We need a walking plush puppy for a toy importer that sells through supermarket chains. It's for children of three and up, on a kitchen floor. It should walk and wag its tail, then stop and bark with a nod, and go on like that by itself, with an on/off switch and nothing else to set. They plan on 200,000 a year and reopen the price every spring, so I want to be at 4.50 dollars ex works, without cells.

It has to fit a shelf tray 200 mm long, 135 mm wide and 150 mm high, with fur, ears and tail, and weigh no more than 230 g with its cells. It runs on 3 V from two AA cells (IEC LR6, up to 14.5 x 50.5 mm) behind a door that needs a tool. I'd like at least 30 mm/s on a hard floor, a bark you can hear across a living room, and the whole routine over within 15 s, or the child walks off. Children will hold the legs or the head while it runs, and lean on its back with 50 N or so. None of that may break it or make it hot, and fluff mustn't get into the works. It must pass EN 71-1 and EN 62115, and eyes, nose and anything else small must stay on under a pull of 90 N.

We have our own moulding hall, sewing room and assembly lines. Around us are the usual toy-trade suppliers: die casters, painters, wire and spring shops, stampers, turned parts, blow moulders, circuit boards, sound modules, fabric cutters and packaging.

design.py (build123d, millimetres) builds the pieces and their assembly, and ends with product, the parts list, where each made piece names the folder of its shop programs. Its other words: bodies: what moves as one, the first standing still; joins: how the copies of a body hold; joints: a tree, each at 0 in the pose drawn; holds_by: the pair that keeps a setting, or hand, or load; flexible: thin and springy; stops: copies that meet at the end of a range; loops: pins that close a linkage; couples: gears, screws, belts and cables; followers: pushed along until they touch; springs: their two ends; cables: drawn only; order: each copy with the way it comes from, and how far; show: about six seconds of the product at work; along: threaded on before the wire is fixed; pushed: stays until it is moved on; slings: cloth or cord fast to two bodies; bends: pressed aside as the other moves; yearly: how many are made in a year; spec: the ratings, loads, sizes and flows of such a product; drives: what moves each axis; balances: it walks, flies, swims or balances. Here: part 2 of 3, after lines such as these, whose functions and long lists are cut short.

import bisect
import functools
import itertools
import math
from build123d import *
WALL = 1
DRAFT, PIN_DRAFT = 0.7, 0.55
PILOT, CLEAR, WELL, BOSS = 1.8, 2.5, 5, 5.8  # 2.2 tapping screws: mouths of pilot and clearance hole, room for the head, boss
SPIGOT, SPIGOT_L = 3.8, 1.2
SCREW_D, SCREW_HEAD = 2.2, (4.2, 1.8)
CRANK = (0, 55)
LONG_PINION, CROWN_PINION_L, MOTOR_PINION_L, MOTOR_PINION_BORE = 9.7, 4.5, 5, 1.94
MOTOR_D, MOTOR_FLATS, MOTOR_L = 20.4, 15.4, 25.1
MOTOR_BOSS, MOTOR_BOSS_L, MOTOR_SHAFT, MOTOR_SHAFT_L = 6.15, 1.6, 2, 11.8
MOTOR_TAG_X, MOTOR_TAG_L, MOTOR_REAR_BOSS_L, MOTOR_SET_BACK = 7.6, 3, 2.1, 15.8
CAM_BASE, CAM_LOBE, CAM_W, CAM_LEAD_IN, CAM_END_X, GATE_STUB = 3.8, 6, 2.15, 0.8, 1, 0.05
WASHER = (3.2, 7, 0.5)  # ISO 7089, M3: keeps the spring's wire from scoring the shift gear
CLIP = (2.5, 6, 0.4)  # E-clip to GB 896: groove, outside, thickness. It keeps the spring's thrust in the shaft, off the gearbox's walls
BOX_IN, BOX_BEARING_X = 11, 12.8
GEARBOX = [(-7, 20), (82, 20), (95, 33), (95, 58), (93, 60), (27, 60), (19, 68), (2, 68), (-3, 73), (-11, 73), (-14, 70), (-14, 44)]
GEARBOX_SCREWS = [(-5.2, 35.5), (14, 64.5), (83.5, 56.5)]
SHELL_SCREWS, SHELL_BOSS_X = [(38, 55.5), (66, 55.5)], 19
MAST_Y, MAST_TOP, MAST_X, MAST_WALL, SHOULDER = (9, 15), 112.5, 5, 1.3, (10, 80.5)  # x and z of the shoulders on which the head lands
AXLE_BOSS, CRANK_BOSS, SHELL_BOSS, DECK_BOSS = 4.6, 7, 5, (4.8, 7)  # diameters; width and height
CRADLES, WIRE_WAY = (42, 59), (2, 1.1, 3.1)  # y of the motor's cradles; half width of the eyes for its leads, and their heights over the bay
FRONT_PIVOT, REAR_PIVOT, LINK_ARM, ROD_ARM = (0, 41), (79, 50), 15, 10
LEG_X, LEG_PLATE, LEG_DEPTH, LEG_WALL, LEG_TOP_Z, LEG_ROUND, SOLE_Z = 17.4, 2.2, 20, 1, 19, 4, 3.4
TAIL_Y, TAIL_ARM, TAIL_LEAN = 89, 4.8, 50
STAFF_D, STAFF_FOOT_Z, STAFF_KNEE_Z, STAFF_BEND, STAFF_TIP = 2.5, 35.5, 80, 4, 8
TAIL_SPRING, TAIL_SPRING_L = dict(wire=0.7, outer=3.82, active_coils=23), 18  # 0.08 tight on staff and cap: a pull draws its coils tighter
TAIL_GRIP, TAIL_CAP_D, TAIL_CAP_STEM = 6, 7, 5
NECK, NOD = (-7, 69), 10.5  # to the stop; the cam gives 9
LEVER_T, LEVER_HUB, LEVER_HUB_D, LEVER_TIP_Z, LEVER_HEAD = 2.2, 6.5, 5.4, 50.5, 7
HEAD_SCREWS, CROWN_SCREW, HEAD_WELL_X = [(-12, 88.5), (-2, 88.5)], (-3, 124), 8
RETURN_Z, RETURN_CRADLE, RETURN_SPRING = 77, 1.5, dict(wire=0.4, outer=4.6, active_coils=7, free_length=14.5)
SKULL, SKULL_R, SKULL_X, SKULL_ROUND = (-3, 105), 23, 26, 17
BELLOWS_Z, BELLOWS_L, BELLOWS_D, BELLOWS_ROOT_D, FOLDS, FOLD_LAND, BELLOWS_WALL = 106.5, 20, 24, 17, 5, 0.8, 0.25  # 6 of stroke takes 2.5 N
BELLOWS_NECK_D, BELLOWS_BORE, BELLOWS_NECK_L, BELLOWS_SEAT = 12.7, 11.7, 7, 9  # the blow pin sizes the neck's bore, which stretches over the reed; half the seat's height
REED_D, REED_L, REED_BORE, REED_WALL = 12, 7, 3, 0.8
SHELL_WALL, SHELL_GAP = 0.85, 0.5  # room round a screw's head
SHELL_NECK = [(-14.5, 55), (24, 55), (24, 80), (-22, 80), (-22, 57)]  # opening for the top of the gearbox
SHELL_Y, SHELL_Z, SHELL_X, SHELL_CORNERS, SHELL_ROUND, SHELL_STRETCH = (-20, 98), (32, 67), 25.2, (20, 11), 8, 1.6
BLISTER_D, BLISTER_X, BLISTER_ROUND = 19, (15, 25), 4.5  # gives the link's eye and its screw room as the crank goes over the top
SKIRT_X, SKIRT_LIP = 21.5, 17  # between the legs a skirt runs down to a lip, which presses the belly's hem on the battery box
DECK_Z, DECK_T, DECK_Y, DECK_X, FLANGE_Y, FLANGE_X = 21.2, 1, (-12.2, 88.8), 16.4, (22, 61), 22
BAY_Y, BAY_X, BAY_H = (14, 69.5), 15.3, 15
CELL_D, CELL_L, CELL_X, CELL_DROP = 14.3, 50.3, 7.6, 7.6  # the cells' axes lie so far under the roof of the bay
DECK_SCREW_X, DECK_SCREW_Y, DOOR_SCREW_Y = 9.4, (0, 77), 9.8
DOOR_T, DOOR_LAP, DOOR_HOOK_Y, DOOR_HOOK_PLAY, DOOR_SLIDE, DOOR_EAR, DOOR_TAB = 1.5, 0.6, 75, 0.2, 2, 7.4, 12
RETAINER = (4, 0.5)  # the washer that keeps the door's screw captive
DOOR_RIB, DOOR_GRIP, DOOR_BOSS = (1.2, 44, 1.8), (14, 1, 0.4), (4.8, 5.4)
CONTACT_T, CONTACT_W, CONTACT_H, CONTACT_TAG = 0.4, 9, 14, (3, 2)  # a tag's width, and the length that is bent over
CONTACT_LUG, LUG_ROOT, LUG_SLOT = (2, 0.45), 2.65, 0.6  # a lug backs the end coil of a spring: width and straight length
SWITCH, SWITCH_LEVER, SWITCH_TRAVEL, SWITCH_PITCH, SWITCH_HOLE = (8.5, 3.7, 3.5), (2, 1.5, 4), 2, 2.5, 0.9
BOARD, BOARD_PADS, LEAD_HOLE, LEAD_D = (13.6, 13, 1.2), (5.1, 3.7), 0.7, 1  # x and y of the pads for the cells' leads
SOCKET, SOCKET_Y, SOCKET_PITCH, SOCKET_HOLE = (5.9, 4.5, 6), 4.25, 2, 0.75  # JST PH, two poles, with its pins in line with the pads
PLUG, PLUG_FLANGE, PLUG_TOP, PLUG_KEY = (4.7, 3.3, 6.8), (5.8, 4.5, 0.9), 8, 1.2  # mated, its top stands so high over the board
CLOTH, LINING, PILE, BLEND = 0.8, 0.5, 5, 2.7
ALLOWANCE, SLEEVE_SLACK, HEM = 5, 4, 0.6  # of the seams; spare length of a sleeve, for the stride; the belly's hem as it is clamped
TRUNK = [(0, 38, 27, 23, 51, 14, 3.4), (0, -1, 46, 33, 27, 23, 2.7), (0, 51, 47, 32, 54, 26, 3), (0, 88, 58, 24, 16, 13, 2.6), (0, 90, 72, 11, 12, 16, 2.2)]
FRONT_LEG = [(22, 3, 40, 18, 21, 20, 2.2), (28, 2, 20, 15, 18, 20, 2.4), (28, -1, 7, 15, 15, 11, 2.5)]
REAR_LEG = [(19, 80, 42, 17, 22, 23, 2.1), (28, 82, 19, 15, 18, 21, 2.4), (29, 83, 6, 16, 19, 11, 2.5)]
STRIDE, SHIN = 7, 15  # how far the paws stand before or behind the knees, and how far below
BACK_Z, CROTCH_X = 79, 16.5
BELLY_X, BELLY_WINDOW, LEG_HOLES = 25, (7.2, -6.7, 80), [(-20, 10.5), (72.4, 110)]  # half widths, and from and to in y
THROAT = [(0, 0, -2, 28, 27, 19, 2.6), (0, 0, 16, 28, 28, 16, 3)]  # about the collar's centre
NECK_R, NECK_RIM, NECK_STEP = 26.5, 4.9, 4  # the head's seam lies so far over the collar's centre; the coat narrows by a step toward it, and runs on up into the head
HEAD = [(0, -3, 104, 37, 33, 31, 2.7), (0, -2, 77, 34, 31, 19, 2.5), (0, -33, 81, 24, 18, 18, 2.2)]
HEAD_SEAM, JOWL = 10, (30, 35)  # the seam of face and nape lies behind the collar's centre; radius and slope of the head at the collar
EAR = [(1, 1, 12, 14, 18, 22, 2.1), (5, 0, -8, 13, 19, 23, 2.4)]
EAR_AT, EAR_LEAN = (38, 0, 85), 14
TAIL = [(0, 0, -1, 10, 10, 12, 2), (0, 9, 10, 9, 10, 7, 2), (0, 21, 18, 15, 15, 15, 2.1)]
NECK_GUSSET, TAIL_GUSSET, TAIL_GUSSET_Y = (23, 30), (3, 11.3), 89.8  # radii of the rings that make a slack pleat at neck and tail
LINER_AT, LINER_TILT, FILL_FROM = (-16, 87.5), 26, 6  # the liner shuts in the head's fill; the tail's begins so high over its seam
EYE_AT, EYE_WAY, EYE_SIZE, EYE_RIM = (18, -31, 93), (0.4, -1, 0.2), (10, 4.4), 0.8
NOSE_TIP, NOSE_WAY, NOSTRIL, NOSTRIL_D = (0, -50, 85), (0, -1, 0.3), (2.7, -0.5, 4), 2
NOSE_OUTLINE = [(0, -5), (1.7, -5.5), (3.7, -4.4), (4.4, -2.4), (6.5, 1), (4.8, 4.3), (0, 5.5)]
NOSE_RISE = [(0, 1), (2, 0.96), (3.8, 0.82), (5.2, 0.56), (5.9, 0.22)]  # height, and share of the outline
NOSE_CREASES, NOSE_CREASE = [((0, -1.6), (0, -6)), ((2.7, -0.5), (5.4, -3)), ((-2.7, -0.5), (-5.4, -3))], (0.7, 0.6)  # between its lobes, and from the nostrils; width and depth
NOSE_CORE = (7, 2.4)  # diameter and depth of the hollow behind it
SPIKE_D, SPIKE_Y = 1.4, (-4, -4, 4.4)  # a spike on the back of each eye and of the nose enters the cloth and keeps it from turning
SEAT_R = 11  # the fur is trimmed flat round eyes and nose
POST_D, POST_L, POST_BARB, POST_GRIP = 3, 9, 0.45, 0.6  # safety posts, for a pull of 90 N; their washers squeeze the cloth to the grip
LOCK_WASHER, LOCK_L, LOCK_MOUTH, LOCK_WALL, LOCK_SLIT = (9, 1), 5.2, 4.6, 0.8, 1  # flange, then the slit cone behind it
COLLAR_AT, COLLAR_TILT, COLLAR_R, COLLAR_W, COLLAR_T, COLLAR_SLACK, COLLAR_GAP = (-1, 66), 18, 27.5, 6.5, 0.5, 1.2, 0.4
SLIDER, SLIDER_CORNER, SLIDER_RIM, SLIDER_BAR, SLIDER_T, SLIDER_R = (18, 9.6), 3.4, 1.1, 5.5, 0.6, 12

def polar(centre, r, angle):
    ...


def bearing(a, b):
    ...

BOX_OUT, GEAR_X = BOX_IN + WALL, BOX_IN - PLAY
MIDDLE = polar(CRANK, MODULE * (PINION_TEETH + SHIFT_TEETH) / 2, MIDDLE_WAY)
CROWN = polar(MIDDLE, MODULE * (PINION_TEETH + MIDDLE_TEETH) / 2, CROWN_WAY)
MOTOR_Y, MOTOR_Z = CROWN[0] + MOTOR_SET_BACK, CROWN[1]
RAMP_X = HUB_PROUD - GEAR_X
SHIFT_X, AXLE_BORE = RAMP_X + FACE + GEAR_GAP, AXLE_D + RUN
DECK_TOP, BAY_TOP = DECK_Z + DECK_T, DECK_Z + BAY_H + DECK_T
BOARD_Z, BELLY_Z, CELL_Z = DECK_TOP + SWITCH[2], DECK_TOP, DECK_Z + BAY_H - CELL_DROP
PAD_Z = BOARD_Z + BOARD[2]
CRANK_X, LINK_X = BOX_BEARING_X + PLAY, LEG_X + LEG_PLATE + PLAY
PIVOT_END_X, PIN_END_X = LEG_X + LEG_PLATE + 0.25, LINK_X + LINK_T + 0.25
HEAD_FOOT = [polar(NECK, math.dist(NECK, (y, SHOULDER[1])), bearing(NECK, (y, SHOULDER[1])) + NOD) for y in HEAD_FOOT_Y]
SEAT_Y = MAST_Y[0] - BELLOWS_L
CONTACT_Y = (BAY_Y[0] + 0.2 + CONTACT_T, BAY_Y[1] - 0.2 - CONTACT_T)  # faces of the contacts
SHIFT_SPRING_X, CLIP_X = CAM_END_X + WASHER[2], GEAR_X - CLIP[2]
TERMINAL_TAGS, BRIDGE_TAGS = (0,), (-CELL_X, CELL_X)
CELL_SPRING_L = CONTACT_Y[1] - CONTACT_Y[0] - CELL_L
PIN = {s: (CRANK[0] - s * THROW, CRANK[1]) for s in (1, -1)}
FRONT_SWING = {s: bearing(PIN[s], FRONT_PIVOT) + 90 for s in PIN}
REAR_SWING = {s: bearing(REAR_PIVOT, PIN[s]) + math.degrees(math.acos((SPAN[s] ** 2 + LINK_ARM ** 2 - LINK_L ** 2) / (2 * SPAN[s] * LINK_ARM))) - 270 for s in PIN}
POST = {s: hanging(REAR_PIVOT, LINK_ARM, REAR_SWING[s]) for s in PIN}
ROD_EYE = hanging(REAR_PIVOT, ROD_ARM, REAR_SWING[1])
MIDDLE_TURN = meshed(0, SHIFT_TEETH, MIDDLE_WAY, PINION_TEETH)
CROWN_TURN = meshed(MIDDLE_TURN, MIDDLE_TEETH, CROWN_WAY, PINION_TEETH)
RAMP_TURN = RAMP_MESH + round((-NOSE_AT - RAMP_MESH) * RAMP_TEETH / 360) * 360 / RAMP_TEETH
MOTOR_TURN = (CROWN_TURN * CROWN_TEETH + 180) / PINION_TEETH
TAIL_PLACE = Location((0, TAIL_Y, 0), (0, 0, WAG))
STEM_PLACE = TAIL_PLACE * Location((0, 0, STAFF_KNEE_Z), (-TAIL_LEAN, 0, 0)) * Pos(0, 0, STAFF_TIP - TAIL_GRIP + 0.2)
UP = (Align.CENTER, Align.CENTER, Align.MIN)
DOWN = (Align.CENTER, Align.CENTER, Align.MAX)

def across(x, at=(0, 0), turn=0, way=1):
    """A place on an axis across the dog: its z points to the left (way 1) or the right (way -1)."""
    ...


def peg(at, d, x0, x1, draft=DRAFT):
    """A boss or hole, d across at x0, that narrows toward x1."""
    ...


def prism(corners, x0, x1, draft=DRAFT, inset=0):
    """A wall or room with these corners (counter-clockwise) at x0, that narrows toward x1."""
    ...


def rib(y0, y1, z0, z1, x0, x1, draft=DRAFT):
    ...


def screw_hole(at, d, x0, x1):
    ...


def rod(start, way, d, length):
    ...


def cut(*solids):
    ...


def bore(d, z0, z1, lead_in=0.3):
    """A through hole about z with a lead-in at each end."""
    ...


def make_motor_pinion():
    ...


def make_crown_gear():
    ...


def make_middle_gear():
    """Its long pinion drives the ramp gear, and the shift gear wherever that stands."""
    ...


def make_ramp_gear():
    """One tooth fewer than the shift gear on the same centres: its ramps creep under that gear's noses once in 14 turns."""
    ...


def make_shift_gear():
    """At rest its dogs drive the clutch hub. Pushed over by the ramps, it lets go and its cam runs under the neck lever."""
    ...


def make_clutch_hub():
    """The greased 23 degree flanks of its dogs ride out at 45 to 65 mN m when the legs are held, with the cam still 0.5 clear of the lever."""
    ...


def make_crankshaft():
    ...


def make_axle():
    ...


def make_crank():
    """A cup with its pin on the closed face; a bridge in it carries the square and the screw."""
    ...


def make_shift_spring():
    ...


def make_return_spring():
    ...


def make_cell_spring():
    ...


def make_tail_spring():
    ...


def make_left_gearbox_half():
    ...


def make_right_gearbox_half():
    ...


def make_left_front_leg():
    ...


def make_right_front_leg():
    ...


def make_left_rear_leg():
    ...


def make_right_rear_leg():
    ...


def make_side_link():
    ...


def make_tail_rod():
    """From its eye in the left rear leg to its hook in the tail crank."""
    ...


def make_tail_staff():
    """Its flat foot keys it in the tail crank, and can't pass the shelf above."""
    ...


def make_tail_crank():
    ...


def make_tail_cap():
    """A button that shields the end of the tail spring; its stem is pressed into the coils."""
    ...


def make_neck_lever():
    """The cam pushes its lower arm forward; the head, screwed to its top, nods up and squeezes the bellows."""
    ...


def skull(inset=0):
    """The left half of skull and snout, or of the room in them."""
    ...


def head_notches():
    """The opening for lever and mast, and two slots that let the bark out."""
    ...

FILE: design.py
@functools.cache
def head_half():
    with BuildPart() as inside:
        for at in (*HEAD_SCREWS, CROWN_SCREW):
            add(peg(at, WELL + 2 * WALL + 0.4, SKULL_X, HEAD_WELL_X - WALL))
            add(peg(at, BOSS, HEAD_WELL_X - WALL, LEVER_T / 2 if at in HEAD_SCREWS else 0))
        add(rib(CROWN_SCREW[0] - BOSS / 2 + 0.2, CROWN_SCREW[0] + BOSS / 2 - 0.2, CROWN_SCREW[1], CROWN_SCREW[1] + BOSS, HEAD_WELL_X - WALL, 0))  # ties that boss to the crown
        add(rib(SEAT_Y - WALL - 0.45, SEAT_Y + 0.15, BELLOWS_Z - BELLOWS_SEAT, BELLOWS_Z + BELLOWS_SEAT, SKULL_X, 0, 0.5))  # seat of the bellows
        cut(rod((0, SEAT_Y + 1, BELLOWS_Z), (0, -1, 0), BELLOWS_NECK_D + 0.1, 4))
        add(skull(WALL / 2), mode=Mode.INTERSECT)
    outer, room, notches = skull(), skull(WALL), head_notches()
    with BuildPart() as half:
        add(outer)
        add(prism([*HEAD_FOOT, *((y, z + 5) for y, z in reversed(HEAD_FOOT))], MAST_X + 1, SHOULDER[0], PIN_DRAFT))  # lands on the mast's shoulder when a hand pushes the head back
        cut(room, *notches)
        add(inside.part)
        for at in (*HEAD_SCREWS, CROWN_SCREW):
            cut(peg(at, WELL + 0.4, SKULL_X, HEAD_WELL_X))
    return half.part


def make_left_head_shell():
    with BuildPart() as shell:
        add(head_half())
        for at in (*HEAD_SCREWS, CROWN_SCREW):
            start, end = (LEVER_T / 2, 0.2 - LEVER_T / 2) if at in HEAD_SCREWS else (0, -SPIGOT_L)
            add(peg(at, SPIGOT, start, end, 0))
            cut(screw_hole(at, PILOT, end, HEAD_WELL_X))
    return shell.part


def make_right_head_shell():
    with BuildPart() as shell:
        add(mirror(head_half(), Plane.YZ, mode=Mode.PRIVATE))
        for at in (*HEAD_SCREWS, CROWN_SCREW):
            cut(screw_hole(at, CLEAR, 0, -HEAD_WELL_X))
        cut(peg(CROWN_SCREW, SPIGOT + 0.1, 0, -SPIGOT_L - 0.2, 0))
    return shell.part


def bellows_body(inset=0):
    """Folds from the closed end at z = 0 to the shoulder, then the neck; or the room in the folds."""
    pitch, crest, root, neck = BELLOWS_L / FOLDS, BELLOWS_D / 2, BELLOWS_ROOT_D / 2, BELLOWS_NECK_D / 2
    end, land = BELLOWS_L + BELLOWS_NECK_L, FOLD_LAND / 2
    points = []
    for k in range(FOLDS):
        points += [(root, k * pitch + land * bool(k)), (crest, (k + 0.5) * pitch - land), (crest, (k + 0.5) * pitch + land), (root, (k + 1) * pitch - land * (k < FOLDS - 1))]
    if not inset:
        points += [(neck, BELLOWS_L), (neck, end)]
    with BuildPart() as body:
        with BuildSketch(Plane.XZ):
            Polygon(*points, *[(-r, z) for r, z in reversed(points)], align=None)
            if inset:
                offset(amount=-inset)
            Rectangle(crest + 1, end, align=Align.MIN, mode=Mode.INTERSECT)
        revolve(axis=Axis.Z)
    return body.part


def make_bellows():
    with BuildPart() as bellows:
        add(bellows_body())
        cut(bellows_body(BELLOWS_WALL), bore(BELLOWS_BORE, BELLOWS_L - 1, BELLOWS_L + BELLOWS_NECK_L, 0.2))
    return bellows.part


def make_reed():
    """A bought plug with the reed inside, pressed into the bellows' neck."""
    r, bore_r = REED_D / 2, REED_BORE / 2
    with BuildPart() as reed:
        with BuildSketch(Plane.XZ):
            Polygon((bore_r, 1), (bore_r, -REED_L), (bore_r + REED_WALL, -REED_L), (bore_r + REED_WALL, 0), (r - REED_WALL, 0), (r - REED_WALL, 1 - REED_L),
                    (r - 0.4, 1 - REED_L), (r, 2 - REED_L), (r, 0), (r + 0.6, 0), (r + 0.6, 1), align=None)
        revolve(axis=Axis.Z)
    return reed.part


# ---- Body shells
def barrel(inset=0):
    """The left half of the hard body, or of the room in it: round in its shoulders, longer in the turn of chest and rump, with a blister over the crank."""
    y0, y1 = (SHELL_Y[0] + inset) / SHELL_STRETCH, (SHELL_Y[1] - inset) / SHELL_STRETCH
    with BuildPart() as body:
        with BuildSketch(Plane.YZ) as outline:
            with Locations((y0, 0)):
                Rectangle(y1 - y0, SHELL_Z[1] - inset, align=Align.MIN)
            for corner, radius in zip(outline.vertices().group_by(Axis.Y)[-1].sort_by(Axis.X), SHELL_CORNERS):
                fillet(outline.vertices().sort_by_distance(corner)[0], radius - inset)
        extrude(amount=SHELL_X - inset, dir=(1, 0, 0), taper=1)
        fillet(body.faces().sort_by(Axis.X)[-1].edges().sort_by(Axis.Z)[1:], SHELL_ROUND - inset)
    with BuildPart() as blister:
        add(peg(CRANK, BLISTER_D - 2 * inset, BLISTER_X[0], BLISTER_X[1] - inset, 1))
        fillet(blister.edges().group_by(Axis.X)[-1], BLISTER_ROUND - inset)
    return body.part.transform_geometry(Matrix([[1, 0, 0, 0], [0, SHELL_STRETCH, 0, 0], [0, 0, 1, 0]])) + blister.part


def shell_notches():
    """Open below, for legs and battery box, and on top, for the neck, the head of the gearbox's top screw and the tail staff."""
    (y, z), reach = GEARBOX_SCREWS[1], SCREW_HEAD[0] / 2 + SHELL_GAP
    return [rib(-40, 120, -5, SHELL_Z[0], 0, SHELL_X + 1, 1), prism(SHELL_NECK, 0, BOX_OUT + 0.3), rod((0, TAIL_Y, SHELL_Z[1] - 9), (0, 0, 1), STAFF_D + 2, 15),
            rib(y - reach, y + reach, z, SHELL_Z[1] + 1, BOX_IN, BOX_OUT + SCREW_HEAD[1] + SHELL_GAP)]


def skirt():
    """Runs from the shell's lower edge down to a lip that presses the belly's hem on the flange of the battery box."""
    top_x, foot_z = SHELL_X, DECK_TOP + HEM
    with BuildPart() as part:
        with BuildSketch(Plane.XZ.offset(-FLANGE_Y[0])):
            Polygon((SKIRT_LIP, foot_z + 0.05), (SKIRT_X, foot_z), (top_x, SHELL_Z[0] - 1), (top_x, SHELL_Z[0] + 1), (top_x - SHELL_WALL, SHELL_Z[0] + 1), (top_x - SHELL_WALL, SHELL_Z[0] - 0.8),
                    (SKIRT_X - 0.5, foot_z + 1.15), (SKIRT_LIP, foot_z + 1.1), align=None)
        extrude(amount=FLANGE_Y[1] - FLANGE_Y[0], dir=(0, 1, 0))
        add(rib(*FLANGE_Y, DECK_Z, SHELL_Z[0] + 2, SHELL_X + 0.1, 0), mode=Mode.INTERSECT)
    return part.part


def make_left_body_shell():
    outer, room, core = barrel(), barrel(SHELL_WALL), barrel(SHELL_WALL / 2)
    with BuildPart() as half:
        add(outer)
        cut(room, *shell_notches())
        add(skirt())
        for y in CRADLES:  # ribs that pass a load on the back to the gearbox
            add(rib(y - 0.2, y + WALL + 0.2, GEARBOX[4][1], SHELL_Z[1], SHELL_X, 0, PIN_DRAFT) & core)
        for at in SHELL_SCREWS:
            add(peg(at, WELL + 2 * WALL + 0.2, SHELL_X, SHELL_BOSS_X - 1) & core)
            cut(peg(at, WELL + 0.2, SHELL_X + 1, SHELL_BOSS_X + WALL), peg(at, CLEAR, SHELL_BOSS_X, SHELL_X, 0), peg(at, SHELL_BOSS, SHELL_BOSS_X - 1, SHELL_BOSS_X, 0))
    return half.part


def make_right_body_shell():
    return mirror(make_left_body_shell(), Plane.YZ)


# ---- Battery box, door and contacts
def bay(grow, z0, z1):
    with BuildPart() as box:
        with BuildSketch(Plane((0, sum(BAY_Y) / 2, z0))):
            RectangleRounded(2 * (BAY_X + grow), BAY_Y[1] - BAY_Y[0] + 2 * grow, 0.8 + grow)
        extrude(amount=z1 - z0, taper=DRAFT)
    return box.part


def make_battery_box():
    """Its deck lies under the hem of the belly panel, and its screws clamp that against gearbox and shells."""
    ceiling, outer, room = DECK_Z + BAY_H, bay(DECK_T, DECK_Z, BAY_TOP), bay(0, DECK_Z, DECK_Z + BAY_H)
    with BuildPart() as box:
        with BuildSketch(Plane.XY.offset(DECK_Z)):
            for half_width, (y0, y1) in ((DECK_X, DECK_Y), (FLANGE_X, FLANGE_Y)):
                with Locations((0, (y0 + y1) / 2)):
                    RectangleRounded(2 * half_width, y1 - y0, 2)
        extrude(amount=DECK_T)
        add(outer)
        cut(room)
        with BuildSketch(Plane((0, sum(BAY_Y) / 2, ceiling))):
            Rectangle(1.2, CELL_L - 10)  # parts the cells
        extrude(amount=-4, taper=DRAFT)
        for y, cheeks in ((BAY_Y[0] + 0.4, (-1, 1)), (BAY_Y[1] - 0.4, (1,))):  # cheeks, which guide the contacts
            with BuildSketch(Plane.XY.offset(ceiling)):
                with Locations(*[(s * (CELL_X + c * (CONTACT_W / 2 + 0.75)), y) for s in (1, -1) for c in cheeks]):
                    Rectangle(1.3, 2)
            extrude(amount=-CONTACT_H, taper=DRAFT)
        with Locations(*[(s * CELL_X, y, ceiling) for s in (1, -1) for y in (BAY_Y[0] + 0.7, BAY_Y[1] - 0.7)]):
            Box(CONTACT_TAG[0] + 0.3, 1.02, DECK_T, align=UP, mode=Mode.SUBTRACT)
        with BuildSketch(Plane.XY.offset(DECK_TOP)):
            Rectangle(SWITCH[0] + 2.2, SWITCH[1] + 2.2)  # pocket of the switch
            Rectangle(SWITCH[0] + 0.2, SWITCH[1] + 0.2, mode=Mode.SUBTRACT)
        extrude(amount=2)
        with BuildSketch(Plane((0, DOOR_SCREW_Y, DECK_TOP))):
            Circle(DOOR_BOSS[0] / 2)
            Rectangle(1.2, BAY_Y[0] - DOOR_SCREW_Y - 0.5, align=(Align.CENTER, Align.MIN))
        extrude(amount=DOOR_BOSS[1], taper=DRAFT)
        cut(*(rod((0, DOOR_SCREW_Y, DECK_Z), (0, 0, 1), d, depth) for d, depth in ((PILOT, 7), (RETAINER[0] + 0.2, RETAINER[1]))))
        with BuildSketch(Plane.XY.offset(DECK_Z)):
            Rectangle(SWITCH_LEVER[0] + SWITCH_TRAVEL + 1, SWITCH_LEVER[1] + 1)
            with Locations(*[(s * DECK_SCREW_X, y) for s in (1, -1) for y in DECK_SCREW_Y]):
                Circle(CLEAR / 2)
            with Locations((0, DOOR_HOOK_Y + DOOR_HOOK_PLAY)):
                Rectangle(DOOR_TAB + 0.4, WALL + DOOR_SLIDE + 0.4, align=(Align.CENTER, Align.MAX))
        extrude(amount=DECK_T, mode=Mode.SUBTRACT)
    return box.part


def door_outline(grow=0):
    with BuildSketch() as outline:
        with Locations((0, sum(BAY_Y) / 2)):
            RectangleRounded(2 * (BAY_X + DOOR_LAP + grow), BAY_Y[1] - BAY_Y[0] + 2 * (DOOR_LAP + grow), 2)
    return outline.sketch


def make_battery_door():
    """Hooks over the deck at the rear; a captive screw holds its front, so that a child can't reach the cells."""
    outline = door_outline()
    with BuildPart() as door:
        with BuildSketch(Plane.XY.offset(DECK_Z)):
            add(outline)
            with Locations((0, DOOR_SCREW_Y)):
                Circle(DOOR_EAR / 2)
                Rectangle(DOOR_EAR, DOOR_TAB, align=(Align.CENTER, Align.MIN))
                Circle(CLEAR / 2, mode=Mode.SUBTRACT)
            with Locations((0, DOOR_HOOK_Y)):
                Rectangle(DOOR_TAB, DOOR_TAB, align=(Align.CENTER, Align.MAX))
        extrude(amount=-DOOR_T)
        with Locations((0, DOOR_HOOK_Y, DECK_Z)):
            Box(DOOR_TAB, WALL, DECK_T + DOOR_HOOK_PLAY + WALL, align=(Align.CENTER, Align.MAX, Align.MIN))
        with Locations((0, DOOR_HOOK_Y, DECK_TOP + DOOR_HOOK_PLAY)):
            Box(DOOR_TAB, DOOR_SLIDE - 0.2, WALL, align=(Align.CENTER, Align.MIN, Align.MIN))
        with Locations(*[(x, sum(BAY_Y) / 2, DECK_Z) for x in (0, BAY_X - 0.85, 0.85 - BAY_X)]):
            Box(*DOOR_RIB, align=UP)  # ribs that stiffen and guide it
        with Locations(*[(0, BAY_Y[0] + 5 + 2.5 * k, DECK_Z - DOOR_T) for k in range(4)]):
            Box(*DOOR_GRIP, align=DOWN)  # thumb grip
    return door.part


def lug_places(tags):
    """The root of the lug above the middle of each cell's end. Below it the plate is smooth, for the cell's pip to slide in and out."""
    return [Pos(x, LUG_ROOT - CELL_DROP) for x in tags]


def contact_blank(tags):
    """A plate with its top on y = 0, the straight tags that pass through the roof of the bay, and the lugs, cut free."""
    bend = 0.75 * math.pi * CONTACT_T
    with BuildSketch() as blank:
        Rectangle(max(tags) - min(tags) + CONTACT_W, CONTACT_H, align=(Align.CENTER, Align.MAX))
        fillet(blank.vertices().group_by(Axis.Y)[0], 2)
        with Locations(*[(x, 0) for x in tags]):
            Rectangle(CONTACT_TAG[0], DECK_T - CONTACT_T + bend + CONTACT_TAG[1], align=(Align.CENTER, Align.MIN))
        with Locations(*lug_places(tags)):
            Rectangle(CONTACT_LUG[0] + 2 * LUG_SLOT, bend + CONTACT_LUG[1] + LUG_SLOT, align=(Align.CENTER, Align.MIN), mode=Mode.SUBTRACT)
            Rectangle(CONTACT_LUG[0], bend + CONTACT_LUG[1], align=(Align.CENTER, Align.MIN))
    return blank.sketch


def bent_up(width, length):
    """A tag or lug that leaves the plate along y, and is bent toward the cells (+z)."""
    with BuildPart() as tag:
        with BuildSketch(Plane.XZ):
            Rectangle(width, CONTACT_T, align=(Align.CENTER, Align.MIN))
        revolve(axis=Axis((0, 0, 2 * CONTACT_T), (1, 0, 0)), revolution_arc=90)
        extrude(tag.faces().sort_by(Axis.Z)[-1], length, (0, 0, 1))
    return tag.part


def contact(tags):
    """Its tags are bent over the roof, and the leads are soldered to them. The lugs take a cell's drag off the spring's solder."""
    blank, knee, tag, lug = contact_blank(tags), DECK_T - CONTACT_T, bent_up(*CONTACT_TAG), bent_up(*CONTACT_LUG)
    with BuildPart() as plate:
        with BuildSketch():
            add(blank)
            with Locations((0, knee)):
                Rectangle(2 * BAY_X, CONTACT_H, align=(Align.CENTER, Align.MIN), mode=Mode.SUBTRACT)
            with Locations(*lug_places(tags)):
                Rectangle(CONTACT_LUG[0] + LUG_SLOT, CONTACT_LUG[0] - 0.3, align=(Align.CENTER, Align.MIN), mode=Mode.SUBTRACT)
        extrude(amount=CONTACT_T)
        add([*(Pos(x, knee) * tag for x in tags), *(place * lug for place in lug_places(tags))])
    return plate.part


def make_terminal_contact():
    return contact(TERMINAL_TAGS)


def make_bridge_contact():
    return contact(BRIDGE_TAGS)


def make_switch_board():
    with BuildPart() as board:
        Box(*BOARD, align=UP)
        with Locations(*[(k * SWITCH_PITCH, 0) for k in (-1, 0, 1)]):
            Hole(SWITCH_HOLE / 2)
        for x, d in ((BOARD_PADS[0], LEAD_HOLE), (SOCKET_PITCH / 2, SOCKET_HOLE)):
            with Locations((x, BOARD_PADS[1]), (-x, BOARD_PADS[1])):
                Hole(d / 2)
    return board.part


# ---- Bought parts
def make_motor():
    with BuildPart() as motor:
        with BuildSketch():
            Circle(MOTOR_D / 2)
            Rectangle(MOTOR_D, MOTOR_FLATS, mode=Mode.INTERSECT)
        extrude(amount=-MOTOR_L)
        fillet(motor.faces().sort_by(Axis.Z)[-1].edges(), 0.8)
        Cylinder(MOTOR_BOSS / 2, MOTOR_BOSS_L, align=UP)
        Cylinder(MOTOR_SHAFT / 2 + 0.02, 12, mode=Mode.SUBTRACT)
        with Locations((0, 0, -MOTOR_L)):
            Cylinder(MOTOR_BOSS / 2, MOTOR_REAR_BOSS_L, align=DOWN)
            with Locations((MOTOR_TAG_X, 0), (-MOTOR_TAG_X, 0)):
                Box(0.4, 2, MOTOR_TAG_L, align=DOWN)
    return motor.part


def make_motor_shaft():
    with BuildPart() as shaft:
        with Locations((0, 0, MOTOR_SHAFT_L)):
            Cylinder(MOTOR_SHAFT / 2, MOTOR_SHAFT_L + 5.9, align=DOWN)
        chamfer(shaft.edges().group_by(Axis.Z)[-1], 0.2)
    return shaft.part


def make_capacitor():
    """A ceramic disc with its leads spread to the motor's tags."""
    with BuildPart() as capacitor:
        Cylinder(2.2, 2, align=UP)
        fillet(capacitor.edges().filter_by(GeomType.CIRCLE), 0.7)
        with Locations((0, 0, 0.8)):
            Cylinder(0.25, 2 * MOTOR_TAG_X - 0.4, rotation=(0, 90, 0))
    return capacitor.part


def make_switch():
    with BuildPart() as body:
        Box(SWITCH[0] - 0.4, SWITCH[1] - 0.4, SWITCH[2], align=UP)  # base
        with Locations((0, 0, SWITCH[2])):
            Box(*SWITCH[:2], SWITCH[2] - 0.8, align=DOWN)  # steel frame folded round it
            Box(SWITCH_LEVER[0] + SWITCH_TRAVEL + 0.2, SWITCH_LEVER[1] + 0.2, 2, mode=Mode.SUBTRACT)
        with Locations(*[(k * SWITCH_PITCH, 0) for k in (-1, 0, 1)]):
            Box(0.6, 0.4, 3.2, align=DOWN)
    return body.part


def make_switch_lever():
    with BuildPart() as lever:
        with Locations((-SWITCH_TRAVEL / 2, 0, SWITCH[2] - 0.95)):
            Box(*SWITCH_LEVER[:2], SWITCH_LEVER[2] + 0.95, align=UP)
    return lever.part


def make_socket():
    with BuildPart() as socket:
        Box(*SOCKET, align=UP)
        with BuildSketch(Plane.XY.offset(SOCKET[2])):
            Rectangle(PLUG[0] + 0.1, PLUG[1] + 0.1)
            Rectangle(PLUG_KEY + 0.1, SOCKET[1], align=(Align.CENTER, Align.MIN))  # keyway
        extrude(amount=PLUG_TOP - PLUG[2] - SOCKET[2], mode=Mode.SUBTRACT)
        with Locations(*[(s * SOCKET_PITCH / 2, BOARD_PADS[1] - SOCKET_Y) for s in (1, -1)]):
            Box(0.5, 0.5, 3.4, align=DOWN)
    return socket.part


def make_motor_plug():
    with BuildPart() as plug:
        Box(*PLUG_FLANGE, align=DOWN)
        Box(*PLUG, align=DOWN)
        chamfer(plug.edges().group_by(Axis.Z)[0], 0.4)
        with Locations((0, PLUG[1] / 2, SOCKET[2] - PLUG_TOP - 0.5)):
            Box(PLUG_KEY, 1, 3, align=DOWN)
    return plug.part


def make_clip():
    with BuildPart() as clip:
        with BuildSketch():
            Circle(CLIP[1] / 2)
            Circle(CLIP[0] / 2, mode=Mode.SUBTRACT)
            Rectangle(CLIP[1], 0.85 * CLIP[0], align=(Align.MIN, Align.CENTER), mode=Mode.SUBTRACT)
        extrude(amount=CLIP[2])
    return clip.part


def make_cell():
    with BuildPart() as cell:
        Cylinder(CELL_D / 2, CELL_L - 1.2, align=UP)
        chamfer(cell.edges().filter_by(GeomType.CIRCLE), 0.45)
        Cylinder(2.55, CELL_L, align=UP)
    return cell.part


def make_washer():
    with BuildPart() as washer:
        Cylinder(WASHER[1] / 2, WASHER[2], align=UP)
        Hole(WASHER[0] / 2)
    return washer.part


def make_retainer():
    with BuildPart() as washer:
        Cylinder(RETAINER[0] / 2, RETAINER[1], align=UP)
        Hole(PILOT / 2)
    return washer.part


def tapping_screw(length, flange=0):
    with BuildPart() as screw:
        Cylinder(SCREW_D / 2, length, align=DOWN)
        chamfer(screw.edges().group_by(Axis.Z)[0], 0.9)
        Cylinder(SCREW_HEAD[0] / 2, SCREW_HEAD[1], align=UP)
        fillet(screw.edges().group_by(Axis.Z)[-1], 0.8)
        if flange:
            Cylinder(flange / 2, 0.5, align=UP)
        with Locations((0, 0, SCREW_HEAD[1])):
            Box(SCREW_D, 0.5, SCREW_HEAD[1], mode=Mode.SUBTRACT)  # cross recess
            Box(0.5, SCREW_D, SCREW_HEAD[1], mode=Mode.SUBTRACT)
    return screw.part


# ---- The plush forms: each function tells how far a point lies outside the pile, or outside the backing so far under its tips
def blended(eggs, x, y, z):
    total = 0
    for cx, cy, cz, a, b, c, n in eggs:
        u, v, w = x - cx, y - cy, z - cz
        k = (abs(u / a) ** n + abs(v / b) ** n + abs(w / c) ** n + 1e-30) ** (1 / n)
        total += math.exp((math.hypot(u, v, w) + 1e-9) * (1 / k - 1) / BLEND)
    return -BLEND * math.log(total)


def trimmed(a, b, rounding):
    """What lies inside both forms, with the edge between them rounded."""
    return max(a, b) + max(rounding - abs(a - b), 0) ** 2 / (4 * rounding)


def joined(a, b, rounding):
    return -trimmed(-a, -b, rounding)


LEGS = {"front": (FRONT_LEG, STRIDE), "rear": (REAR_LEG, -STRIDE)}  # the stride of the left one
BODY = TRUNK + [(s * x, *rest) for x, *rest in FRONT_LEG + REAR_LEG for s in (1, -1)]
HEAD_RIM = NECK_RIM + LINING
LINER_PLACE = Location((0, *LINER_AT), (LINER_TILT, 0, 0))
COLLAR_PLACE = Location((0, *COLLAR_AT), (COLLAR_TILT, 0, 0))
EAR_PLACES = {s: Location((s * EAR_AT[0], *EAR_AT[1:]), (0, -s * EAR_LEAN, 0)) for s in (1, -1)}
SEATS = [((s * EYE_AT[0], *EYE_AT[1:]), tuple(Vector(s * EYE_WAY[0], *EYE_WAY[1:]).normalized())) for s in (1, -1)] + [(NOSE_TIP, tuple(Vector(NOSE_WAY).normalized()))]
SEAT_PLACES = [Location(Plane(at, x_dir=Vector(0, 0, 1).cross(Vector(way)), z_dir=way)) for at, way in SEATS]
FACE_HOLES = [(place, POST_D + 0.2) for place in SEAT_PLACES] + [(place * Pos(0, y, 0), SPIKE_D + 0.1) for place, y in zip(SEAT_PLACES, SPIKE_Y)]


def from_collar(y, z):
    """How far behind and above the collar's centre a point lies, in the collar's own slant."""
    (c, s), u, w = polar((0, 0), 1, COLLAR_TILT), y - COLLAR_AT[0], z - COLLAR_AT[1]
    return c * u + s * w, c * w - s * u


def body_form(x, y, z, under=0):
    """Trunk, haunches and throat, drawn in by the collar."""
    back, up = from_collar(y, z)
    neck = math.hypot(x, back - COLLAR_SLACK) - NECK_R + NECK_STEP * (1 + math.tanh(2 * up / NECK_RIM - 1)) / 2
    out = trimmed(joined(blended(BODY, x, y, z) + under, blended(THROAT, x, back, up), 4), joined(neck, up + COLLAR_W / 2 + 2, 4), 4)
    return trimmed(out, z - BACK_Z - 5, 4)


def sleeve_form(end, side, posed=True):
    """A lower leg, flat on its inner side and its sole."""
    eggs, stride = LEGS[end][0], LEGS[end][1] * posed

    def form(x, y, z, under=0):
        low = min(max((BELLY_Z - z) / SHIN, 0), 1)
        return trimmed(trimmed(blended(eggs, side * x, y - side * stride * low * low * (3 - 2 * low), z) + under, CROTCH_X - side * x, 4), min(under, SOLE_Z) - z, 3)
    return form


def head_form(x, y, z, under=0):
    """Skull, cheeks and muzzle, gathered to the collar, and flat under the ears and round eyes and nose."""
    (back, up), (c, s) = from_collar(y, z), polar((0, 0), 1, JOWL[1])
    out = trimmed(blended(HEAD, x, y, z) + under, (math.hypot(x, back) - JOWL[0]) * s - (up - HEAD_RIM) * c, 3)
    c, s = polar((0, 0), 1, EAR_LEAN)
    out = trimmed(out, (abs(x) - EAR_AT[0]) * c + (z - EAR_AT[2]) * s + CLOTH, 2)
    for (cx, cy, cz), (a, b, c) in SEATS:
        share = math.exp(-(math.hypot(x - cx, y - cy, z - cz) / SEAT_R) ** 2.4)
        out += share * ((x - cx) * a + (y - cy) * b + (z - cz) * c - out)
    return out


def ear_form(x, y, z, under=0):
    """From its seam outward, in the left ear's own frame: it grows out of the temple."""
    c, s = polar((0, 0), 1, EAR_LEAN)
    temple = blended(HEAD, EAR_AT[0] + x * c - z * s, EAR_AT[1] + y, EAR_AT[2] + x * s + z * c)
    return trimmed(joined(blended(EAR, x, y, z), temple, 4) + under, -x - 6, 4)


def tail_form(x, y, z, under=0):
    return blended(TAIL, x, y, z) + under


# ---- Panels
def outward(form, p):
    """The nearest point of the form's face, and the normal there."""
    x, y, z = p
    slope = Vector(form(x + 0.2, y, z) - form(x - 0.2, y, z), form(x, y + 0.2, z) - form(x, y - 0.2, z), form(x, y, z + 0.2) - form(x, y, z - 0.2)) / 0.4
    return p - slope * (form(x, y, z) / slope.dot(slope)), slope.normalized()


def respaced(form, row, count):
    """Points of the form's face at even steps along a row."""
    run = [0, *itertools.accumulate((b - a).length for a, b in zip(row, row[1:]))]
    spots = [(min(bisect.bisect(run, s := run[-1] * k / count), len(row) - 1) - 1, s) for k in range(count + 1)]
    return [outward(form, row[i] + (row[i + 1] - row[i]) * ((s - run[i]) / (run[i + 1] - run[i])))[0] for i, s in spots]


def net(form, plane, spread, core, count):
    """A square net of points and normals over a form. Rays fan out from a core in it, to spread degrees from the plane's normal."""
    def point(u, v):
        p, q = u * math.sqrt(1 - 0.45 * v * v), v * math.sqrt(1 - 0.45 * u * u)
        r = math.hypot(p, q) + 1e-9
        at = plane.from_local_coords((core[0] * math.sin(u * math.pi / 2), core[1] * math.sin(v * math.pi / 2), core[2] * (1 - r * r)))
        up, out = polar((0, 0), 1, spread * r)
        step = (plane.z_dir * up + (plane.x_dir * p + plane.y_dir * q) * out / r) * 4
        while step.length > 0.2:
            at, step = (at + step, step) if form(*(at + step)) < 0 else (at, step / 2)
        return at
    steps = [k / 16 - 1 for k in range(33)]
    rows = [[point(u, v) for u in steps] for v in steps]
    for _ in range(4):
        rows = [respaced(form, row, count) for row in zip(*rows)]
    return [[outward(form, p) for p in row] for row in rows]


# Each form with its rays: their plane, spread and core, and the net's count
FORMS = {
    "body": (body_form, Plane((0, 39, BELLY_Z - 3)), 90, (15, 40, 33), 100),
    "head": (head_form, Plane(COLLAR_PLACE * Pos(0, -3, 24)), 156, (0, 6, 6), 84),
    "ear": (ear_form, Plane((0, 0, 8), x_dir=(0, 1, 0), z_dir=(1, 0, 0)), 122, (10, 27, 0), 48),
    "tail": (tail_form, Plane((0, 11, 9), x_dir=(0, 1, 1), z_dir=(1, 0, 0)), 118, (16, 3, 0), 40),
    **{(end, s): (sleeve_form(end, s), Plane((s * eggs[1][0], eggs[1][1], 14), z_dir=(0, 0, -1)), 135, (0, 0, 0), 44) for end, (eggs, _) in LEGS.items() for s in (1, -1)},
}


@functools.cache
def pile(name):
    """The outer and the inner face of a form's cloth."""
    rows, frame = net(*FORMS[name]), Plane(COLLAR_PLACE) if name == "head" else Plane.XY
    return [Face.make_surface_from_array_of_points([[frame.to_local_coords(p - normal * under) for p, normal in row] for row in rows], tol=0.12, min_deg=3) for under in (0, CLOTH)]

def block(x=(-150, 150), y=(-150, 200), z=(-150, 200)):
    return Solid.make_box(x[1] - x[0], y[1] - y[0], z[1] - z[0], Plane((x[0], y[0], z[0])))


def within(face, **limits):
    """What a face of a form encloses between these limits."""
    return min(block(**limits).split(face, Keep.ALL), key=lambda s: s.bounding_box(optimal=False).diagonal)


def panel(name, **limits):
    """The cloth of a form between its seams."""
    outer, inner = pile(name)
    with BuildPart() as cloth:
        add(min(within(outer, **limits).split(inner, Keep.ALL), key=lambda s: s.volume))
    return cloth.part


SEAMS = {
    "coat": dict(x=(0, 150), z=(BELLY_Z, BACK_Z)), "sleeve": dict(z=(-150, BELLY_Z)),
    "face": dict(y=(-150, HEAD_SEAM), z=(HEAD_RIM, 200)), "nape": dict(y=(HEAD_SEAM, 200), z=(HEAD_RIM, 200)), "ear": dict(x=(0, 150)), "tail": dict(x=(0, 150), z=(2 * LINING, 200)),
}


def make_left_coat():
    return panel("body", **SEAMS["coat"])


def make_right_coat():
    return mirror(make_left_coat(), Plane.YZ)


def make_left_front_sleeve():
    return panel(("front", 1), **SEAMS["sleeve"])


def make_right_front_sleeve():
    return panel(("front", -1), **SEAMS["sleeve"])


def make_left_rear_sleeve():
    return panel(("rear", 1), **SEAMS["sleeve"])


def make_right_rear_sleeve():
    return panel(("rear", -1), **SEAMS["sleeve"])


def make_face_panel():
    with BuildPart() as face:
        add(panel("head", **SEAMS["face"]))
        cut(*(COLLAR_PLACE.inverse() * place * rod((0, 0, -3), (0, 0, 1), d, 6) for place, d in FACE_HOLES))
    return face.part


def make_nape_panel():
    return panel("head", **SEAMS["nape"])


def make_left_ear():
    return panel("ear", **SEAMS["ear"])


def make_right_ear():
    return mirror(make_left_ear(), Plane.YZ)


def make_left_ear_lining():
    seam = within(pile("ear")[0], **SEAMS["ear"]).faces().filter_by(GeomType.PLANE)[0]
    with BuildPart() as lining:
        extrude(seam, CLOTH, (-1, 0, 0))
    return lining.part


def make_right_ear_lining():
    return mirror(make_left_ear_lining(), Plane.YZ)


def make_left_tail_panel():
    return panel("tail", **SEAMS["tail"])


def make_right_tail_panel():
    return mirror(make_left_tail_panel(), Plane.YZ)


def make_belly_panel():
    """Closes the skin between coat and sleeves. Its hem lies glued and clamped on the deck of the battery box."""
    reach, front, rear = BELLY_WINDOW
    seam = within(pile("body")[1], x=(0, 150), z=(BELLY_Z, BACK_Z)).faces().filter_by(Plane.XY).sort_by(Axis.Z)[0].moved(Pos(0, 0, -BELLY_Z))
    with BuildPart() as belly:
        with BuildSketch():
            add(seam if seam.normal_at().Z > 0 else -seam)
            Rectangle(2 * BELLY_X, 300, mode=Mode.INTERSECT)
            for y0, y1 in LEG_HOLES:
                with Locations((LEG_X - 0.3, y0)):
                    RectangleRounded(BELLY_X, y1 - y0, 1, align=Align.MIN, mode=Mode.SUBTRACT)
            with Locations((0, sum(BAY_Y) / 2)):
                RectangleRounded(2 * (BAY_X + DECK_T + 0.1), BAY_Y[1] - BAY_Y[0] + 2 * (DECK_T + 0.1), 1.9, mode=Mode.SUBTRACT)
            with Locations((0, (front + rear) / 2)):
                RectangleRounded(2 * reach, rear - front, 1, mode=Mode.SUBTRACT)
            with Locations(*[(0, y) for y in DECK_SCREW_Y]):
                SlotCenterToCenter(2 * DECK_SCREW_X, 3, mode=Mode.SUBTRACT)
        extrude(amount=CLOTH, dir=(0, 0, 1))
        mirror(about=Plane.YZ)
    return belly.part


def gusset(radii, offset=0):
    with BuildPart() as ring:
        Cylinder(radii[1], LINING, align=UP)
        with Locations((0, offset)):
            Hole(radii[0])
    return ring.part


def make_neck_gusset():
    """With the step of the coat under it, it makes a pleat of 11, of which a nod takes 7."""
    return gusset(NECK_GUSSET, COLLAR_SLACK)


def make_tail_gusset():
    """Two of them, sewn together at their inner edges, make a pleat that lets the tail wag."""
    return gusset(TAIL_GUSSET)


@functools.cache
def head_room():
    """The room in the head's cover above the underside of its liner, in the liner's frame."""
    return within(LINER_PLACE.inverse() * COLLAR_PLACE * pile("head")[1], z=(0, 200))


def make_head_liner():
    """Half the floor of the head's fill: sewn to the cover and glued to the skull, it keeps the fibre from the neck and the gears."""
    floor = head_room().faces().filter_by(Plane.XY).sort_by(Axis.Z)[0]
    seam = (floor & block(x=(0, 150))) - LINER_PLACE.inverse() * Pos(0, 0, -LINING / 2) * skull()
    edges = list(seam.faces().sort_by(SortBy.AREA)[-1].outer_wire().order_edges())
    with BuildPart() as liner:
        with BuildSketch():
            with BuildLine():
                for edge, after in zip(edges, edges[1:] + edges[:1]):
                    Spline(*edge.positions([k / 24 for k in range(24)]), after @ 0)
            make_face()
        extrude(amount=LINING, dir=(0, 0, 1))
    return liner.part


def make_head_fill():
    """Loose fibre in muzzle and crown"""
    half, to_liner, room = skull(), LINER_PLACE.inverse(), head_room()
    hollows = [to_liner * half, to_liner * mirror(half, Plane.YZ), *(to_liner * place * rod((0, 0, -POST_L - 0.5), (0, 0, 1), LOCK_WASHER[0] + 0.4, POST_L + 3) for place in SEAT_PLACES)]
    with BuildPart() as fill:
        add(room)
        cut(block(z=(-1, LINING)), *hollows)
    return fill.part


def make_tail_fill():
    """A wad of fibre, pushed over the tail cap on a dab of hot melt"""
    stem = (TAIL_PLACE * Pos(0, 0, BACK_Z)).inverse() * STEM_PLACE
    with BuildPart() as fill:
        add(within(pile("tail")[1], x=(0, 150), z=(FILL_FROM, 200)))
        mirror(about=Plane.YZ)
        cut(stem * rod((0, 0, -TAIL_SPRING_L), (0, 0, 1), TAIL_CAP_D + 0.05, 2 * TAIL_SPRING_L + TAIL_CAP_D / 2 - 0.5))
    return fill.part


# ---- Eyes, nose and collar. The posts pass through the cloth, whose outer face is z = 0
def safety_post():
    r, shoulder = POST_D / 2, -POST_GRIP - LOCK_L - 0.02
    with BuildPart() as post:
        with BuildSketch(Plane.XZ):
            Polygon((0, 0), (0, -POST_L), (r - 0.4, -POST_L), (r + POST_BARB, shoulder - 0.6), (r + POST_BARB, shoulder), (r, shoulder), (r, 0), align=None)
        revolve(axis=Axis.Z)
    return post.part


def make_eye():
    r, high, post = EYE_SIZE[0] / 2, EYE_SIZE[1], safety_post()
    with BuildPart() as eye:
        with BuildSketch(Plane.XZ):
            with BuildLine():
                Polyline((0, high), (0, 0), (r / 2, 0), (r, EYE_RIM))
                TangentArc((0, high), (r, EYE_RIM), tangent=(1, 0))
            make_face()
        revolve(axis=Axis.Z)
        add([post, rod((0, SPIKE_Y[0], EYE_RIM), (0, 0, -1), SPIKE_D, EYE_RIM + POST_GRIP)])
    return eye.part


def make_nose():
    outline, post = NOSE_OUTLINE + [(-x, y) for x, y in NOSE_OUTLINE[-2:0:-1]], safety_post()
    with BuildPart() as nose:
        for z, share in NOSE_RISE:
            with BuildSketch(Plane.XY.offset(z)):
                with BuildLine():
                    Spline(*[(share * x, share * y) for x, y in outline], periodic=True)
                make_face()
        loft()
        with BuildSketch(Plane.XY.offset(NOSE_RISE[1][0])):
            for start, end in NOSE_CREASES:
                SlotCenterPoint((Vector(start) + Vector(end)) / 2, end, NOSE_CREASE[0])
        cut(extrude(amount=NOSE_RISE[-1][0], taper=-2, mode=Mode.PRIVATE) - nose.part.moved(Pos(0, 0, -NOSE_CREASE[1])))
        with Locations(*[(s * NOSTRIL[0], NOSTRIL[1], NOSTRIL[2]) for s in (1, -1)]):
            Cone(NOSTRIL_D / 3, NOSTRIL_D, 4, align=UP, mode=Mode.SUBTRACT)
        with BuildSketch():
            Circle(NOSE_CORE[0] / 2)
            Circle(POST_D / 2 + POST_BARB + 0.1, mode=Mode.SUBTRACT)
        extrude(amount=NOSE_CORE[1], mode=Mode.SUBTRACT)
        add([post, rod((0, SPIKE_Y[2], 0), (0, 0, -1), SPIKE_D, POST_GRIP)])
    return nose.part


def make_lock_washer():
    """The four fingers of its cone spring over the barb of a post; a pull only presses them endwise."""
    (rim, flange), mouth, tip = LOCK_WASHER, LOCK_MOUTH / 2, POST_D / 2 + 0.03
    with BuildPart() as washer:
        with BuildSketch(Plane.XZ):
            Polygon((mouth, 0), (tip, -LOCK_L), (tip + LOCK_WALL, -LOCK_L), (mouth + LOCK_WALL - 0.15, -flange), (rim / 2, -flange), (rim / 2, 0), align=None)
        revolve(axis=Axis.Z)
        for turn in (0, 90):
            with BuildSketch(Plane.XZ.rotated((0, 0, turn))):
                Polygon((-LOCK_SLIT / 2, -flange), (-LOCK_SLIT / 2 - 0.05, -LOCK_L), (LOCK_SLIT / 2 + 0.05, -LOCK_L), (LOCK_SLIT / 2, -flange), align=None)
            extrude(amount=rim, both=True, mode=Mode.SUBTRACT)
    return washer.part


def make_collar():
    """A ribbon whose ends are stitched to the back of the neck."""
    with BuildPart() as collar:
        with BuildSketch():
            Circle(COLLAR_R + COLLAR_T)
            Circle(COLLAR_R, mode=Mode.SUBTRACT)
            Rectangle(COLLAR_GAP, 2 * COLLAR_R, align=(Align.CENTER, Align.MIN), mode=Mode.SUBTRACT)
        extrude(amount=COLLAR_W / 2, both=True)
    return collar.part


def slider_blank():
    """An oval frame with a bar across it."""
    with BuildSketch() as blank:
        RectangleRounded(*SLIDER, SLIDER_CORNER)
        RectangleRounded(SLIDER[0] - 2 * SLIDER_RIM, SLIDER[1] - 2 * SLIDER_RIM, SLIDER_CORNER - SLIDER_RIM, mode=Mode.SUBTRACT)
        Rectangle(SLIDER_BAR, SLIDER[1] - SLIDER_RIM)
    return blank.face()


def make_collar_slider():
    """Curved, so that the ribbon runs under its bar and over its ends."""
    mandrel = Solid.make_cylinder(SLIDER_R + SLIDER_T / 2, 30, Plane((0, SLIDER_R, -15), x_dir=(0, 1, 0))).faces().filter_by(GeomType.CYLINDER)[0]
    curved = mandrel.wrap(slider_blank(), Location(Plane.XZ.offset(SLIDER_T / 2)))
    with BuildPart() as slider:
        thicken(curved, amount=SLIDER_T / 2, both=True)
    return slider.part


def along_y(x, y, z, way=1):
    return Location(Plane((x, y, z), x_dir=(1, 0, 0), z_dir=(0, way, 0)))


def from_below(x, y, z):
    return Location((x, y, z), (180, 0, 0))


MOTOR_PLACE = along_y(0, MOTOR_Y, MOTOR_Z, -1)
SWITCH_PLACE = from_below(0, 0, BOARD_Z)
BELLOWS_PLACE = along_y(0, MAST_Y[0], BELLOWS_Z, -1)
RUMP_PLACE = TAIL_PLACE * Pos(0, 0, BACK_Z)
CELL_ENDS = [(CELL_X, CONTACT_Y[1], -1), (-CELL_X, CONTACT_Y[0], 1)]  # x, y of each spring's foot, and the way to the plus end

if __name__ == "__main__":
    axle, crank, link, cell, cell_spring, terminal = make_axle(), make_crank(), make_side_link(), make_cell(), make_cell_spring(), make_terminal_contact()
    screw, head_screw, gearbox_screw, leg_screw = tapping_screw(6.5), tapping_screw(13), tapping_screw(16), tapping_screw(6.5, flange=7)
    eye, lock_washer, tail_gusset, liner = make_eye(), make_lock_washer(), make_tail_gusset(), make_head_liner()
    assembly = Compound(children=[
        make_right_gearbox_half(),  # Right gearbox half-1
        make_left_gearbox_half(),  # Left gearbox half-1
        *[across(-BOX_OUT, at, way=-1) * gearbox_screw for at in GEARBOX_SCREWS],  # Gearbox screw
        MOTOR_PLACE * make_motor(),  # Motor-1
        MOTOR_PLACE * make_motor_shaft(),  # Motor shaft-1
        MOTOR_PLACE * Location((0, 0, MOTOR_SHAFT_L - 0.2 - MOTOR_PINION_L), (0, 0, MOTOR_TURN)) * make_motor_pinion(),  # Motor pinion-1
        along_y(0, MOTOR_Y + MOTOR_L + MOTOR_REAR_BOSS_L, MOTOR_Z) * make_capacitor(),  # Capacitor-1
        *[across(0, at) * axle for at in (CROWN, MIDDLE, NECK)],  # Axle
        across(0, CROWN, CROWN_TURN) * make_crown_gear(),  # Crown gear-1
        across(0, MIDDLE, MIDDLE_TURN) * make_middle_gear(),  # Middle gear-1
        across(0, CRANK) * make_crankshaft(),  # Crankshaft-1
        across(-GEAR_X, CRANK) * make_clutch_hub(),  # Clutch hub-1
        across(RAMP_X, CRANK, RAMP_TURN) * make_ramp_gear(),  # Ramp gear-1
        across(SHIFT_X, CRANK) * make_shift_gear(),  # Shift gear-1
        across(SHIFT_SPRING_X, CRANK) * make_shift_spring(),  # Shift spring-1
        across(CAM_END_X, CRANK) * make_washer(),  # Spring washer-1
        across(CLIP_X, CRANK) * make_clip(),  # Spring clip-1
        *[across(s * CRANK_X, CRANK, bearing(CRANK, PIN[s]), s) * crank for s in PIN],  # Crank
        Location((0, *FRONT_PIVOT), (FRONT_SWING[1], 0, 0)) * make_left_front_leg(),  # Left front leg-1
        Location((0, *FRONT_PIVOT), (FRONT_SWING[-1], 0, 0)) * make_right_front_leg(),  # Right front leg-1
        Location((0, *REAR_PIVOT), (REAR_SWING[1], 0, 0)) * make_left_rear_leg(),  # Left rear leg-1
        Location((0, *REAR_PIVOT), (REAR_SWING[-1], 0, 0)) * make_right_rear_leg(),  # Right rear leg-1
        *[across(s * LINK_X, PIN[s], bearing(PIN[s], POST[s]), s) * link for s in PIN],  # Side link
        *[across(s * PIVOT_END_X, at, way=s) * leg_screw for s in PIN for at in (FRONT_PIVOT, REAR_PIVOT)],  # Leg screw
        *[across(s * PIN_END_X, at, way=s) * leg_screw for s in PIN for at in (PIN[s], POST[s])],  # Leg screw
        Pos(0, *ROD_EYE) * make_tail_rod(),  # Tail rod-1
        TAIL_PLACE * make_tail_crank(),  # Tail crank-1
        TAIL_PLACE * make_tail_staff(),  # Tail staff-1
        STEM_PLACE * make_tail_spring(),  # Tail spring-1
        STEM_PLACE * Pos(0, 0, TAIL_SPRING_L) * make_tail_cap(),  # Tail cap-1
        make_neck_lever(),  # Neck lever-1
        along_y(0, MAST_Y[0], RETURN_Z, -1) * make_return_spring(),  # Return spring-1
        make_left_head_shell(),  # Left head shell-1
        make_right_head_shell(),  # Right head shell-1
        *[across(-HEAD_WELL_X, at, way=-1) * head_screw for at in (*HEAD_SCREWS, CROWN_SCREW)],  # Head screw
        BELLOWS_PLACE * make_bellows(),  # Bellows-1
        BELLOWS_PLACE * Pos(0, 0, BELLOWS_L + BELLOWS_NECK_L) * make_reed(),  # Reed-1
        make_left_body_shell(),  # Left body shell-1
        make_right_body_shell(),  # Right body shell-1
        *[across(s * (SHELL_BOSS_X + WALL), at, way=s) * screw for s in PIN for at in SHELL_SCREWS],  # Screw
        make_battery_box(),  # Battery box-1
        *[from_below(s * DECK_SCREW_X, y, DECK_Z) * screw for s in PIN for y in DECK_SCREW_Y],  # Screw
        make_battery_door(),  # Battery door-1
        from_below(0, DOOR_SCREW_Y, DECK_Z - DOOR_T) * screw,  # Screw-9
        Pos(0, DOOR_SCREW_Y, DECK_Z) * make_retainer(),  # Retaining washer-1
        *[Location((s * CELL_X, CONTACT_Y[0] - CONTACT_T, DECK_Z + BAY_H), (90, 180, 0)) * terminal for s in PIN],  # Terminal contact
        along_y(0, CONTACT_Y[1] + CONTACT_T, DECK_Z + BAY_H, -1) * make_bridge_contact(),  # Bridge contact-1
        *[along_y(x, y, CELL_Z, way) * cell_spring for x, y, way in CELL_ENDS],  # Cell spring
        *[along_y(x, y + way * CELL_SPRING_L, CELL_Z, way) * cell for x, y, way in CELL_ENDS],  # Cell
        Pos(0, 0, BOARD_Z) * make_switch_board(),  # Switch board-1
        SWITCH_PLACE * make_switch(),  # Switch-1
        SWITCH_PLACE * make_switch_lever(),  # Switch lever-1
        Pos(0, SOCKET_Y, PAD_Z) * make_socket(),  # Socket-1
        Pos(0, SOCKET_Y, PAD_Z + PLUG_TOP) * make_motor_plug(),  # Motor plug-1
        Pos(0, 0, BELLY_Z) * make_belly_panel(),  # Belly panel-1
        make_left_coat(),  # Left coat-1
        make_right_coat(),  # Right coat-1
        make_left_front_sleeve(),  # Left front sleeve-1
        make_right_front_sleeve(),  # Right front sleeve-1
        make_left_rear_sleeve(),  # Left rear sleeve-1
        make_right_rear_sleeve(),  # Right rear sleeve-1
        *[Pos(0, TAIL_GUSSET_Y, BACK_Z + k * LINING) * tail_gusset for k in range(2)],  # Tail gusset
        RUMP_PLACE * make_tail_fill(),  # Tail fill-1
        RUMP_PLACE * make_left_tail_panel(),  # Left tail panel-1
        RUMP_PLACE * make_right_tail_panel(),  # Right tail panel-1
        COLLAR_PLACE * Pos(0, 0, NECK_RIM) * make_neck_gusset(),  # Neck gusset-1
        *[LINER_PLACE * side * liner for side in (Location(), Location((0, 0, LINING), (0, 180, 0)))],  # Head liner
        LINER_PLACE * make_head_fill(),  # Head fill-1
        COLLAR_PLACE * make_face_panel(),  # Face panel-1
        COLLAR_PLACE * make_nape_panel(),  # Nape panel-1
        EAR_PLACES[1] * make_left_ear(),  # Left ear-1
        EAR_PLACES[1] * make_left_ear_lining(),  # Left ear lining-1
        EAR_PLACES[-1] * make_right_ear(),  # Right ear-1
        EAR_PLACES[-1] * make_right_ear_lining(),  # Right ear lining-1
        *[place * eye for place in SEAT_PLACES[:2]],  # Eye
        SEAT_PLACES[2] * make_nose(),  # Nose-1
        *[place * Pos(0, 0, -POST_GRIP) * lock_washer for place in SEAT_PLACES],  # Lock washer
        COLLAR_PLACE * make_collar(),  # Collar-1
        COLLAR_PLACE * Pos(0, -COLLAR_R - COLLAR_T - 0.1, 0) * make_collar_slider(),  # Collar slider-1
    ])


def made(material, finish, names, **more):
    return {name: {"folder": name.lower().replace(" ", "_"), "material": material, "finish": finish, **more} for name in names}


def hinge(name, moves, at, on="trunk", axis=(1, 0, 0), **more):
    return {"name": name, "type": "hinge", "on": on, "moves": moves, "at": at, "axis": axis, **more}


def put(copies, way=None, travel=40, **more):
    return {"put": copies.split(", "), **({"from": way, "travel": travel} if way else {}), **more}


def screws(name, *numbers):
    return ", ".join(f"{name}-{n}" for n in numbers)


def opposite(way):
    return tuple(-c for c in way)


def lead(colour, *points):
    return {"d": LEAD_D, "finish": f"{colour} plastic", "through": [["trunk", at, way] for at, way in points]}


LEFT, RIGHT, FRONT, REAR, ABOVE, BELOW = (1, 0, 0), (-1, 0, 0), (0, -1, 0), (0, 1, 0), (0, 0, 1), (0, 0, -1)
SIDES = {1: "left", -1: "right"}
STEM_WAY, TAIL_SIDE, NAPE_WAY = tuple(Plane(STEM_PLACE).z_dir), tuple(Plane(TAIL_PLACE).x_dir), tuple(Plane(COLLAR_PLACE).y_dir)
MOTOR_NAME = "small brushed DC motor 130, 3 V, 3600 rpm, 0.53 A at stall, knurled shaft"
SWITCH_NAME = "slide switch SPDT, 8.5 x 3.7, 2 mm travel, lever 4"
TAG_Z, LEAD_Z = BAY_TOP + CONTACT_T + LEAD_D / 2, BAY_TOP + sum(WIRE_WAY[1:]) / 2
TURNS, RPM = 240, 2900
SLEEVES = {f"{side.title()} {end} sleeve": f"{side} {end} leg" for end in ("front", "rear") for side in SIDES.values()}
PLUSH = ["Face panel", "Nape panel", "Belly panel", "Neck gusset", "Tail gusset", "Head liner", *SLEEVES, *(f"{side} {name}" for side in ("Left", "Right") for name in ("coat", "ear", "ear lining", "tail panel"))]
